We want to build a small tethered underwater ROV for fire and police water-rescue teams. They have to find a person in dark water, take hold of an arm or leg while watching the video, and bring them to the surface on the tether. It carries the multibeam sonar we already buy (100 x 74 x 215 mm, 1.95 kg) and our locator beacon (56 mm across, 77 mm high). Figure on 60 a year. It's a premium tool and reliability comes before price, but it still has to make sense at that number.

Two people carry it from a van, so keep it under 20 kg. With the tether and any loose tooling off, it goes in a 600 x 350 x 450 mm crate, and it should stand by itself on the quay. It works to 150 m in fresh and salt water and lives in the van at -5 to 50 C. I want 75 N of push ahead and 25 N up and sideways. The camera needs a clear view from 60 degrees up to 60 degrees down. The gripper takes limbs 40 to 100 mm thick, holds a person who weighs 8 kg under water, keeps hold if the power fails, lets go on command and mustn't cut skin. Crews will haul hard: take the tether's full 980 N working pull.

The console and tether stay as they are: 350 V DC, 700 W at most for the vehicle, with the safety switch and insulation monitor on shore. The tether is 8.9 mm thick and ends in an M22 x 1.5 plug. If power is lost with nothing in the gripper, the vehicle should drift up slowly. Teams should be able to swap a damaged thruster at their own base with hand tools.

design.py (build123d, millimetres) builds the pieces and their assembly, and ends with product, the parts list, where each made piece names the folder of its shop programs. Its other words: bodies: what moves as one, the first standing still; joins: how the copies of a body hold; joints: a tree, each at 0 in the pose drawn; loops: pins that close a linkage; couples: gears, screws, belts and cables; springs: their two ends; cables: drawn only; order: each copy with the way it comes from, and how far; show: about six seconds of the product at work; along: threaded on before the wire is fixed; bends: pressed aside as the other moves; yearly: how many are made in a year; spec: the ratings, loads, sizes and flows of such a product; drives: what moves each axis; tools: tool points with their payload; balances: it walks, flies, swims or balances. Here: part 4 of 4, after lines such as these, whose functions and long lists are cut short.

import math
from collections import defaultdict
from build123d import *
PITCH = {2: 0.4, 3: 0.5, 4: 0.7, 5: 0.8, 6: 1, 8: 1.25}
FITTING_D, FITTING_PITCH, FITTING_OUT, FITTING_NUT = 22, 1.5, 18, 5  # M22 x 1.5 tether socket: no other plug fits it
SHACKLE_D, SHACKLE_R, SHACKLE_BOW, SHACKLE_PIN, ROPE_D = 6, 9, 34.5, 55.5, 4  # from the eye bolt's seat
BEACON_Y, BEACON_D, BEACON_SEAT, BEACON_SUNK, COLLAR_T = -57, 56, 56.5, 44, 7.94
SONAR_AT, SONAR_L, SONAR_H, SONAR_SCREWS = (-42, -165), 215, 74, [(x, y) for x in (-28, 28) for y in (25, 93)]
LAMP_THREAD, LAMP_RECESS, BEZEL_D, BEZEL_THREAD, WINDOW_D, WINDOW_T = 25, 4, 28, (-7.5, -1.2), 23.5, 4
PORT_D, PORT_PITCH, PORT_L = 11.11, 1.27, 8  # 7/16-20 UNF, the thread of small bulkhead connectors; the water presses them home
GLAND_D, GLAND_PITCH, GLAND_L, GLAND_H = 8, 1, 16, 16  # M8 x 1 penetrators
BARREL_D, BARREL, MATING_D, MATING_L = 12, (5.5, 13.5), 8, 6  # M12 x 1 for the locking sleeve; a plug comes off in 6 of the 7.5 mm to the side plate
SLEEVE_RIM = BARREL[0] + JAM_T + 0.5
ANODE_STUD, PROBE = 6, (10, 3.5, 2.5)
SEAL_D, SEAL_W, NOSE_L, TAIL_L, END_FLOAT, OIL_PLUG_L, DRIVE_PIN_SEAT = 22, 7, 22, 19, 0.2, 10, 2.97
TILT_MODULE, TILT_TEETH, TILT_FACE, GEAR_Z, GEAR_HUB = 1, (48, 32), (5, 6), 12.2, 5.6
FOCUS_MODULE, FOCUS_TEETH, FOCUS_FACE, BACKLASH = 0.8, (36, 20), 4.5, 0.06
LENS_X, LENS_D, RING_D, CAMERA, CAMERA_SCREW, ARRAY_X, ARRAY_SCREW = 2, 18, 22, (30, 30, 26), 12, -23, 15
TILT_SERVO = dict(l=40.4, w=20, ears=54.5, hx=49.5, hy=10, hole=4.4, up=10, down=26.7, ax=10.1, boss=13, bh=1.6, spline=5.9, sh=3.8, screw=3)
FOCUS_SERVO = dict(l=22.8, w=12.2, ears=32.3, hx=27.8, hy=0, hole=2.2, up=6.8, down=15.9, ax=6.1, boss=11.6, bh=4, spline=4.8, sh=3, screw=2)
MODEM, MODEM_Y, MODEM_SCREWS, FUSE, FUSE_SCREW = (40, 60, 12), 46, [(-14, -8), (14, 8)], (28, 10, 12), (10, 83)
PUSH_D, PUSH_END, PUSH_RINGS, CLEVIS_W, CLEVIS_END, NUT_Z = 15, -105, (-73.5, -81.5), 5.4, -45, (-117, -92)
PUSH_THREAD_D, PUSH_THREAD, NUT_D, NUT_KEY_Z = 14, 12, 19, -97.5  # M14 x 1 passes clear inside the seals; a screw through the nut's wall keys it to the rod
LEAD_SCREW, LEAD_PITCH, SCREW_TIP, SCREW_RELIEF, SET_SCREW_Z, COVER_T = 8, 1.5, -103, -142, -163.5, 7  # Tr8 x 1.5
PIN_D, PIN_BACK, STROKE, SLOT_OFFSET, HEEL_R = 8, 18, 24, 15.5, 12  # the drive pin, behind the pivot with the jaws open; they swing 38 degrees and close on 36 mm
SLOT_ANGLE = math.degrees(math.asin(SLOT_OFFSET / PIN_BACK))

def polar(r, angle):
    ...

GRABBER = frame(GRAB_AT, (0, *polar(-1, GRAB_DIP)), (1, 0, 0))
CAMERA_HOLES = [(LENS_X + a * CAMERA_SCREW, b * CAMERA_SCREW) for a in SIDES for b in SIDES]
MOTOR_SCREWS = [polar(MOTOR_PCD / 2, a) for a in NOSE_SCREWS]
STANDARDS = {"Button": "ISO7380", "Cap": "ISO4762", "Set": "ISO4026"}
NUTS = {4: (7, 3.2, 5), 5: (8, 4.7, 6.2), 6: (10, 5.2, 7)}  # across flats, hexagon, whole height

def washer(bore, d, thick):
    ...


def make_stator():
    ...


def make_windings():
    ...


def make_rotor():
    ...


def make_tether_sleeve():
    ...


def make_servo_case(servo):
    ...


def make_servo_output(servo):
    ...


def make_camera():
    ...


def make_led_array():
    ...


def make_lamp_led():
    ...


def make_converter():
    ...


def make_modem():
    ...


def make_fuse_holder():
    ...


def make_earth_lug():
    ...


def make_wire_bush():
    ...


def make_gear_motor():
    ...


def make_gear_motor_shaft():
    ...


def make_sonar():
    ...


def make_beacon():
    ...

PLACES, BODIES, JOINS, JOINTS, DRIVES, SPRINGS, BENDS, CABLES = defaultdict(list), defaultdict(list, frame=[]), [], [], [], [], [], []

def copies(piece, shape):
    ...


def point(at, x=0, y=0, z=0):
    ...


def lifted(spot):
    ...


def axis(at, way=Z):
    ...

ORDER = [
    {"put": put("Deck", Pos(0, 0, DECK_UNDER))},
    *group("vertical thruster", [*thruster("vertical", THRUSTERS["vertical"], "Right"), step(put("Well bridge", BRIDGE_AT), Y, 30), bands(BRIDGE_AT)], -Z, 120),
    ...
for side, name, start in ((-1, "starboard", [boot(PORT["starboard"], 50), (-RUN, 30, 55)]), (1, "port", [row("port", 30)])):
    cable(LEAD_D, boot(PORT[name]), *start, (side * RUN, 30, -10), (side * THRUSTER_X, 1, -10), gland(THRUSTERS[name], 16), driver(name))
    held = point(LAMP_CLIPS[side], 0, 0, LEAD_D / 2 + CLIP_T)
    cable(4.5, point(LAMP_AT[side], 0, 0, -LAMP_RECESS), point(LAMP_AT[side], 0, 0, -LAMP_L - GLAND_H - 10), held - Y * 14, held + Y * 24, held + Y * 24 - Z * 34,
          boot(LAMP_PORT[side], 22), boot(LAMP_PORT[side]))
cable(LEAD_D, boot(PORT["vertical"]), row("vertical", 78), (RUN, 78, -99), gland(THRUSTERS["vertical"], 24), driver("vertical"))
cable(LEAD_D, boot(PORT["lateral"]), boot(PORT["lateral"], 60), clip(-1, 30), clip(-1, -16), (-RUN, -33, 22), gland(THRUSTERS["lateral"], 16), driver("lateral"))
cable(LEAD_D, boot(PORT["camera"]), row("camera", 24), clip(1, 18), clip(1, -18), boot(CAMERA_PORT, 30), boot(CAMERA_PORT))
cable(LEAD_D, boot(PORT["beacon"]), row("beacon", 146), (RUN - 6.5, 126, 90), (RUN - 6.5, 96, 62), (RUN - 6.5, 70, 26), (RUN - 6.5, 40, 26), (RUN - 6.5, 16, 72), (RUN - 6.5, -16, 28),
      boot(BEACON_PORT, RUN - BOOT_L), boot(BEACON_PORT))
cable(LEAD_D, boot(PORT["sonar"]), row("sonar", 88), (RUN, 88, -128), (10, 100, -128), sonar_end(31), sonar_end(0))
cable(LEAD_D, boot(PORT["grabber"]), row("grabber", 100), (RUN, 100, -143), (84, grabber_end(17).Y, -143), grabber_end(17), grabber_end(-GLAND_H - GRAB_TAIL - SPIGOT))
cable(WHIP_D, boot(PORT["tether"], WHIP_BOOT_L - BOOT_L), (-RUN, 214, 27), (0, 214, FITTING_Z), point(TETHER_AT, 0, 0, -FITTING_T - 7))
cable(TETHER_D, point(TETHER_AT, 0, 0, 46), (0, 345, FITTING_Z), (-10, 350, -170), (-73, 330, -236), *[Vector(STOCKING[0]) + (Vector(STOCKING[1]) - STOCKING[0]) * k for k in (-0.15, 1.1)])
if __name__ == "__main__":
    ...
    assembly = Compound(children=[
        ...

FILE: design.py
        *copies("Tether sleeve", make_tether_sleeve()),  # Tether sleeve
        *copies("Motor stator", make_stator()),  # Motor stator
        *copies("Motor windings", make_windings()),  # Motor windings
        *copies("Motor rotor", make_rotor()),  # Motor rotor
        *copies("Gear motor", make_gear_motor()),  # Gear motor
        *copies("Gear motor shaft", make_gear_motor_shaft()),  # Gear motor shaft
        *copies("Tilt servo case", make_servo_case(TILT_SERVO)),  # Tilt servo case
        *copies("Tilt servo output", make_servo_output(TILT_SERVO)),  # Tilt servo output
        *copies("Focus servo case", make_servo_case(FOCUS_SERVO)),  # Focus servo case
        *copies("Focus servo output", make_servo_output(FOCUS_SERVO)),  # Focus servo output
        *copies("Camera", make_camera()),  # Camera
        *copies("Focus ring", washer(LENS_D + 0.1, RING_D, 18)),  # Focus ring
        *copies("LED array", make_led_array()),  # LED array
        *copies("Lamp LED", make_lamp_led()),  # Lamp LED
        *copies("Converter", make_converter()),  # Converter
        *copies("Fuse holder", make_fuse_holder()),  # Fuse holder
        *copies("Earth lug", make_earth_lug()),  # Earth lug
        *copies("Wire bush", make_wire_bush()),  # Wire bush
        *copies("Tether modem", make_modem()),  # Tether modem
        *copies("Sonar", make_sonar()),  # Sonar
        *copies("Beacon", make_beacon()),  # Beacon
    ])

POLYETHYLENE, ACETAL = ("HDPE", "#26292d plastic"), ("acetal (POM)", "black plastic")
ANODISED, BENT = ("aluminium 6061-T6", "#1c1e22 anodised"), ("aluminium 5052-H32", "#1c1e22 anodised")
STAINLESS, NYLON, CIRCUIT = ("stainless steel 316", "stainless steel"), ("PA12", "black plastic"), ("FR4", "green")
MADE = {
    POLYETHYLENE: ["Side plate", "Deck", "Bumper", "Beacon collar", "Skid side", "Skid beam", "Foot"],
    ACETAL: ["Camera mount", "Tether block", "Thruster tail", "Piston", "Spring cup", "Saddle", "Well bridge", "Tilt bush", "Tilt pinion", "Focus pinion"],
    ANODISED: ["Stern bar", "Skid tab", "Front rod", "Rear rod", "Lamp body", "Lamp bezel", "Thruster can", "Thruster nose", "Camera cap", "Servo plate", "Board plate",
               "Tilt axle", "Tilt gear", "Focus gear", "Electronics tube", "Power cap", "Connector cap", "Grabber tube", "Grabber head", "Grabber tail", "Bearing cover",
               "Grabber cradle", "Grabber clamp", "Upper tine", "Tine spacer", "Chassis rod"],
    ("aluminium 6061-T6", "#a01c2c anodised"): ["Lower tine"],
    BENT: ["Tilt carrier", "Board tray", "Housing cleat", "Grabber hanger"],
    STAINLESS: ["Trim weight", "Thruster shaft", "Push rod", "Lead screw", "Jaw pin", "Foot pin"],
    ("stainless steel 304", "stainless steel"): ["Piston spring"],
    ("phosphor bronze", "bronze"): ["Lead nut"],
    ("acrylic", "clear"): ["Camera tube", "Lamp window"],
    # With oil, leads and wiring the vehicle floats by about 0.4 N in fresh water, its buoyancy 36 mm over its weight.
    # "foam" is rigid closed-cell PVC of 150 kg/m3, primed with epoxy
    ("foam", "#e0303a paint"): ["Float"],
    ("foam", "#26292d paint"): ["Stern float", "Skid float"],
    ("PA6-GF30", "black plastic"): ["Duct"],
    NYLON: ["Right propeller", "Left propeller"],
    CIRCUIT: ["Driver board", "Camera board", "Main board"]}


def unit(name, material, finish, grams, **more):
    return {"bought": name, "material": material, "finish": finish, "grams": grams, **more}


def a4(name, **more):
    return {"bought": name, "material": "stainless steel 316", "finish": "stainless steel", **more}


def thread(d, start, end, spots=((0, 0),), pitch=None, male=False):
    return [{"male": male, "d": d, "pitch": pitch or PITCH[d], "from": [x, y, start], "to": [x, y, end]} for x, y in spots]


def servo_pieces(name, sold, sizes, grams):
    top = sizes["up"] + sizes["bh"] + sizes["sh"]
    return {f"{name} servo case": unit(sold, "PA6-GF30", "black plastic", grams - 0.6),
            f"{name} servo output": unit(sold, "brass", "brass", 0.6, threads=thread(sizes["screw"], top, top - 4.7))}


MOTOR = "frameless brushless motor 40 x 25, bore 10, 28 V, 6 A, 0.3 N m at 4500 rpm, sensorless"
GEAR_MOTOR = "planetary gear motor 32 mm, 28 V, 2 A, 35:1, 240 rpm, 1.5 N m, 3 N m for a second, with magnetic turn counter, 5 V"
THRUST_BEARING = "needle thrust bearing AXK 0821 with two washers AS 0821, 8 x 21 x 4, static rating 17 kN"
LEAD_PLUG = "right-angle subsea cable plug with captive locking sleeve M12 x 1, moulded on a 5 mm lead, 6 pins, 30 bar"
TETHER_PLUG = "subsea cable plug with captive locking sleeve M22 x 1.5, moulded on the 8.9 mm tether, 5 shrouded contacts, 600 V, 30 bar"
CAMERA_UNIT = "colour board camera, 680 lines, 12 V 1.5 W, with focusing lens"
PLANNED = {"Lamp body": thread(LAMP_THREAD, -1.15, -7, pitch=1, male=True), "Lamp bezel": thread(LAMP_THREAD, *BEZEL_THREAD, pitch=1),
           "Push rod": thread(PUSH_THREAD_D, PUSH_END, PUSH_END + PUSH_THREAD, pitch=1, male=True),
           "Lead nut": thread(PUSH_THREAD_D, NUT_Z[1], PUSH_END + 2, pitch=1) + thread(LEAD_SCREW, NUT_Z[0], PUSH_END, pitch=LEAD_PITCH),
           "Lead screw": thread(LEAD_SCREW, SCREW_TIP, SCREW_RELIEF, pitch=LEAD_PITCH, male=True)}
PORT_THREAD = thread(PORT_D, 0, -PORT_L, pitch=PORT_PITCH, male=True)
BOUGHT = {
    **{name: a4(f"{STANDARDS[name.split()[0]]} {name.split()[2]}") for name in PLACES if " screw M" in name},
    **{name: {"bought": f"ORING {name.split()[1]}", "material": "rubber NBR"} for name in PLACES if name.startswith("O-ring")},
    **{f"Locknut M{d}": a4(f"ISO10511 M{d}") for d in NUTS},
    **{f"Washer M{d}": a4(f"ISO7089 M{d}") for d in (3, 4, 5, 6)}, **{f"Wave washer M{d}": a4(f"DIN137 M{d}") for d in (4, 6)},
    "Drive pin": a4("ISO2338 3x16"), "R-clip": unit("R-clip 1.6 mm, for 6 to 8 mm pin, DIN11024, stainless A2", "stainless spring steel 301", "stainless steel", 1.3, flexible=True),
    "Large washer M5": a4("large washer ISO7093 M5, 15 x 1, stainless A4", grams=1.2),
    "Float washer": a4("penny washer M6, 30 x 1.6, stainless A4", grams=8.5),
    "Bore circlip": unit("bore circlip DIN 472 28 x 1.2, groove 29.4 x 1.3", "stainless spring steel 301", "stainless steel", 1.8),
    "Thrust cage": unit(THRUST_BEARING, "bearing steel 100Cr6", "steel", 4), "Thrust washer": unit(THRUST_BEARING, "bearing steel 100Cr6", "steel", 2),
    "Diaphragm": unit("rolling diaphragm, cylinder 22, piston 19, 12 high, beaded, nitrile on polyester cloth", "rubber NBR", "black rubber", 0.8),
    "Oil valve": a4("filler check valve M5 with nitrile seal and cap", grams=3, threads=thread(5, 0, -OIL_PLUG_L, male=True)),
    "Band clamp": a4("worm-drive hose clip DIN 3017, 40 to 60 x 9, coated band, stainless A4", grams=15, flexible=True),
    "Anode": unit("zinc anode, hexagon 16 x 9, M5 stud", "zinc", "zinc", 15, threads=thread(5, 0, -ANODE_STUD, male=True)),
    "Leak probe": unit("self-adhesive leak probe with sponge tip, on a two-core lead", "FR4", "#d8c878 plastic", 0.3),
    "Shackle": a4("D-shackle 6 mm, 200 kg, stainless A4", grams=19,
                  threads=[{"male": False, "d": SHACKLE_D, "pitch": 1, "from": [0, SHACKLE_R - SHACKLE_D / 2, SHACKLE_PIN], "to": [0, SHACKLE_R + SHACKLE_D / 2, SHACKLE_PIN]}]),
    "Shackle pin": a4("screw pin M6 of the 6 mm shackle", grams=7, threads=thread(SHACKLE_D, 2 - 2 * SHACKLE_R, -2 * SHACKLE_R - SHACKLE_D, male=True)),
    "Cable grip": unit("woven aramid cable grip for 8 to 10 mm, with a cord leg and eye, 700 kg breaking", "fabric", "black rubber", 12),
    "Eye bolt": a4("eye bolt DIN580 M8, 140 kg, stainless A4", grams=47, threads=thread(8, 0, -13, male=True)),
    "Oil plug": a4("sealing screw M5 x 10, nitrile ring under the head", grams=2.5, threads=thread(5, 0, -OIL_PLUG_L, male=True)),
    "Vacuum plug": a4("flanged vacuum port 7/16-20 UNF with a check valve under a flush cap, 30 bar, with a face groove for a 12 x 1.5 ring", grams=14, threads=PORT_THREAD),
    "Depth sensor": a4("pressure and temperature sensor 30 bar, I2C, 3.3 V, 7/16-20 UNF", grams=18, threads=PORT_THREAD),
    "Spacer": unit("round spacer M3 x 5, bore 3.2, outside 6, nylon", "PA6", "white plastic", 0.1),
    "Short spacer": unit("round spacer M3 x 3, bore 3.2, outside 6, nylon", "PA6", "white plastic", 0.1),
    "Lead clip": unit("nylon P-clip 5 mm, 10 wide, M4, black", "PA6", "black plastic", 0.6),
    "Bearing outer ring": {"bought": "BEARING 698"}, "Bearing inner ring": {"bought": "BEARING 698"},
    "Shaft seal": unit("rotary shaft seal 8 x 22 x 7, type A, FKM, stainless spring", "rubber FKM", "black rubber", 5),
    "Penetrator": a4("subsea cable gland M8 x 1, potted, with O-ring, 30 bar", grams=11, threads=thread(GLAND_D, 0, -GLAND_L, pitch=GLAND_PITCH, male=True)),
    "Bulkhead socket": a4("subsea bulkhead connector 7/16-20 UNF, face seal, positionable with jam nut, M12 x 1 coupling, 6 pins, 60 V 10 A, 30 bar", grams=18,
                          threads=PORT_THREAD + thread(BARREL_D, *BARREL, pitch=1, male=True)),
    "Lead plug": unit(LEAD_PLUG, "polyurethane on a glass-epoxy insert", "black rubber", 3),
    "Locking sleeve": unit(LEAD_PLUG, "acetal (POM)", "black plastic", 1.6, threads=thread(BARREL_D, SLEEVE_RIM, BARREL[1] + 2, pitch=1)),
    "Whip gland": unit("right-angle subsea cable gland 7/16-20 UNF, face seal, positionable with jam nut, potted on the tether socket's 7 mm whip",
                       "stainless steel 316", "black rubber", 19, threads=PORT_THREAD),
    "Tether socket": unit("subsea panel connector M22 x 1.5 on a moulded whip, 5 pins, earth first, 600 V 10 A, 30 bar", "glass epoxy", "black plastic", 32,
                          threads=thread(FITTING_D, -3, FITTING_OUT, pitch=FITTING_PITCH, male=True)),
    "Socket nut": a4("panel nut M22 x 1.5, 27 across flats", grams=10, threads=thread(FITTING_D, 0, FITTING_NUT, pitch=FITTING_PITCH)),
    "Tether plug": unit(TETHER_PLUG, "polyurethane on a glass-epoxy insert", "black rubber", 14),
    "Tether sleeve": unit(TETHER_PLUG, "acetal (POM)", "black plastic", 11, threads=thread(FITTING_D, FITTING_NUT + 1, FITTING_OUT + 5, pitch=FITTING_PITCH)),
    "Motor stator": unit(MOTOR, "wound silicon steel", "steel", 120), "Motor windings": unit(MOTOR, "copper, potted", "copper", 25),
    "Motor rotor": unit(MOTOR, "steel ring with neodymium magnets", "nickel", 80),
    "Gear motor": unit(GEAR_MOTOR, "steel", "steel", 343, threads=thread(3, 0, -7, MOTOR_SCREWS)), "Gear motor shaft": unit(GEAR_MOTOR, "steel", "steel", 5),
    **servo_pieces("Tilt", "hobby servo standard 60 g, digital, 270 deg, 2 N m, 2.1 A stalled at 5 V", TILT_SERVO, 60),
    **servo_pieces("Focus", "hobby servo micro 13 g, metal gears, 0.18 N m, 0.7 A stalled at 5 V", FOCUS_SERVO, 13),
    "Camera": unit(CAMERA_UNIT, "aluminium and glass", "#3a4048 plastic", 45, threads=thread(2, 0, 5.5, [(x - LENS_X, y) for x, y in CAMERA_HOLES])),
    "Focus ring": unit(CAMERA_UNIT, "aluminium", "#1c1e22 anodised", 6),
    "LED array": unit("LED array on a metal-core board, 700 lm, 18 V 6 W", "aluminium", "#f4efc8 plastic", 5),
    "Lamp LED": unit("LED module, 7 emitters, 1080 lm, 21 V 10 W", "aluminium", "#fffbe6 plastic", 2),
    "Converter": unit("isolated DC-DC converter, half brick, 200 to 425 V in, 28 V 600 W out", "aluminium and potting", "black plastic", 100),
    "Fuse holder": unit("covered fuse holder 5 x 20 with ceramic fuse 3.15 A, 400 V DC", "PBT-GF30 V0", "black plastic", 5, threads=thread(3, 0, -4)),
    "Earth lug": unit("bare ring terminal 2.5 mm2, M4", "copper, tinned", "tin", 1.2),
    "Wire bush": unit("flanged plain bush 4 x 5.5 x 4, flange 9.5, plastic", "PA6", "dark grey plastic", 0.1),
    "Tether modem": unit("two-wire Ethernet and video modem module, 12 V 3 W", "aluminium", "aluminium", 40, threads=thread(3, 0, -6, MODEM_SCREWS)),
    "Sonar": unit("multibeam imaging sonar, 120 degrees, 300 m, 28 V 25 W", "aluminium and polyurethane", "black plastic", 1950, threads=thread(6, 0, -13, SONAR_SCREWS)),
    "Beacon": unit("acoustic locator beacon, 56 x 77, 28 V 3 W", "aluminium and polyurethane", "#30343a plastic", 235,
                   threads=thread(PORT_D, -BEACON_SUNK, PORT_L + 2 - BEACON_SUNK, pitch=PORT_PITCH))}

product = {
    "name": "Tethered search-and-recovery ROV",
    "yearly": 60,
    "pieces": {**{name: {"folder": "tine" if name.endswith(" tine") else name.lower().replace(" ", "_"), "material": material, "finish": finish,
                         **({"threads": PLANNED[name]} if name in PLANNED else {})}
                  for (material, finish), names in MADE.items() for name in names}, **BOUGHT},
    "bodies": BODIES,
    "joins": JOINS,
    "joints": JOINTS,
    "couples": [{"follows": "tilt servo", "drive": "camera tilt", "ratio": -TILT_TEETH[0] / TILT_TEETH[1], "between": ["Tilt pinion-1", "Tilt gear-1"]},
                {"follows": "focus servo", "drive": "focus", "ratio": -FOCUS_TEETH[0] / FOCUS_TEETH[1], "between": ["Focus pinion-1", "Focus gear-1"]},
                {"follows": "lead screw", "drive": "grip", "ratio": 360 / LEAD_PITCH, "between": ["Lead screw-1", "Lead nut-1"]}],

    "loops": [{"between": [f"{name} jaw", "grip"], "type": "slot", "at": lifted(point(GRABBER, 0, 0, -PIN_BACK)), "axis": [1, 0, 0],
               "along": list(axis(GRABBER, Vector(0, *polar(1, 90 - side * SLOT_ANGLE))))} for name, side in (("upper", 1), ("lower", -1))],
    "springs": SPRINGS,
    "bends": BENDS,
    "drives": [*DRIVES,
               {"joint": "camera tilt", "by": ["Tilt servo case-1", "Tilt servo output-1"], "rated": 0.9, "peak": 2.7, "speed": 60},
               {"joint": "focus", "by": ["Focus servo case-1", "Focus servo output-1"], "rated": 0.1, "peak": 0.3, "speed": 90},
               {"joint": "grip", "by": ["Gear motor-1", "Gear motor shaft-1"], "rated": 1450, "peak": 2900, "speed": 6}],
    "tools": [{"on": "Grabber head-1", "at": lifted(point(GRABBER, 0, 0, 85)), "payload_kg": 8}],  # what a body weighs under water; the tether lifts it
    "balances": True,  # it swims
    # Rails: 350 V DC, 2 A from the console down the tether; its switch and insulation monitor cut all power.
    #   The live core has a 3.15 A fuse; the earth core goes to a dry stud on the tube and on each cap of the electronics housing. All else is isolated 28 V or less.
    #   28 V, 21 A from the converter to the main board, which fuses each lead and switches the drives off when commands stop.
    #   12 V, 5 V and 3.3 V from regulators on the main and camera boards.
    # Four thruster motors: each has a driver board in its can (28 V, block commutation, 6 A, 8 A peak, RS-485); leads "port", "starboard", "vertical", "lateral".
    #   The controller holds their sum to 18 A: 6 A each for 8.5 kgf ahead, 3 A each for 3 kgf up and sideways.
    #   Motors coast to a stop; suppressor diodes on the main and driver boards take what they still feed back.
    # Grabber motor: H-bridge with current limit on the main board (28 V, 1.6 A: 1.25 N m on the screw, about 130 N where the tips meet); lead "grabber".
    #   Its turn counter (5 V, four cores) starts from the open stop. The limit falls as the jaws close, and stays at its lowest until the count has started.
    #   Only after a reversal the limit is 3.2 A, 2.5 N m: for half a second of opening, which frees jaws that a haul has wedged,
    #   and, only while the count is at the open stop, for 0.1 s of closing, which frees them from it.
    # Tilt and focus servos (5 V, 3 A), camera (12 V), LED array, both lamps, depth sensor, compass, attitude sensor and a leak probe: the camera board; lead "camera".
    #   The water cools the lamps: after 3 minutes at a depth of under 0.3 m, the board dims them to a third.
    # Sonar (28 V, 1 A; its data go to the tether modem), beacon (28 V, 0.2 A) and the other leak probe: the main board; leads "sonar" and "beacon".
    "cables": CABLES,
    "order": ORDER,
    "show": [{"light": True, "move": {"port propeller": -1080, "starboard propeller": 1080, "vertical propeller": 720, "camera tilt": -60}, "seconds": 1.5},
             {"move": {"lateral propeller": 1080, "camera tilt": 55, "focus": 40}, "seconds": 1.5},
             {"move": {"grip": STROKE}, "seconds": 2},
             {"move": {"port propeller": 0, "starboard propeller": 0, "vertical propeller": -720, "camera tilt": 0, "focus": 0}, "seconds": 1.5},
             {"move": {"grip": 0}, "seconds": 1.5}],
    "spec": {"grams": 17400, "volts": 350, "watts": 700, "ip": 68,
             "work": [{"drive": "lead screw", "by": "motor", "out": "grip", "travel": STROKE, "newtons": 1450, "rated": 1250}],
             "loads": [{"on": "Eye bolt-1", "newtons": 980, "way": [0, 1, 0]}, {"on": "Grabber head-1", "newtons": 980, "way": list(axis(GRABBER))}]}}
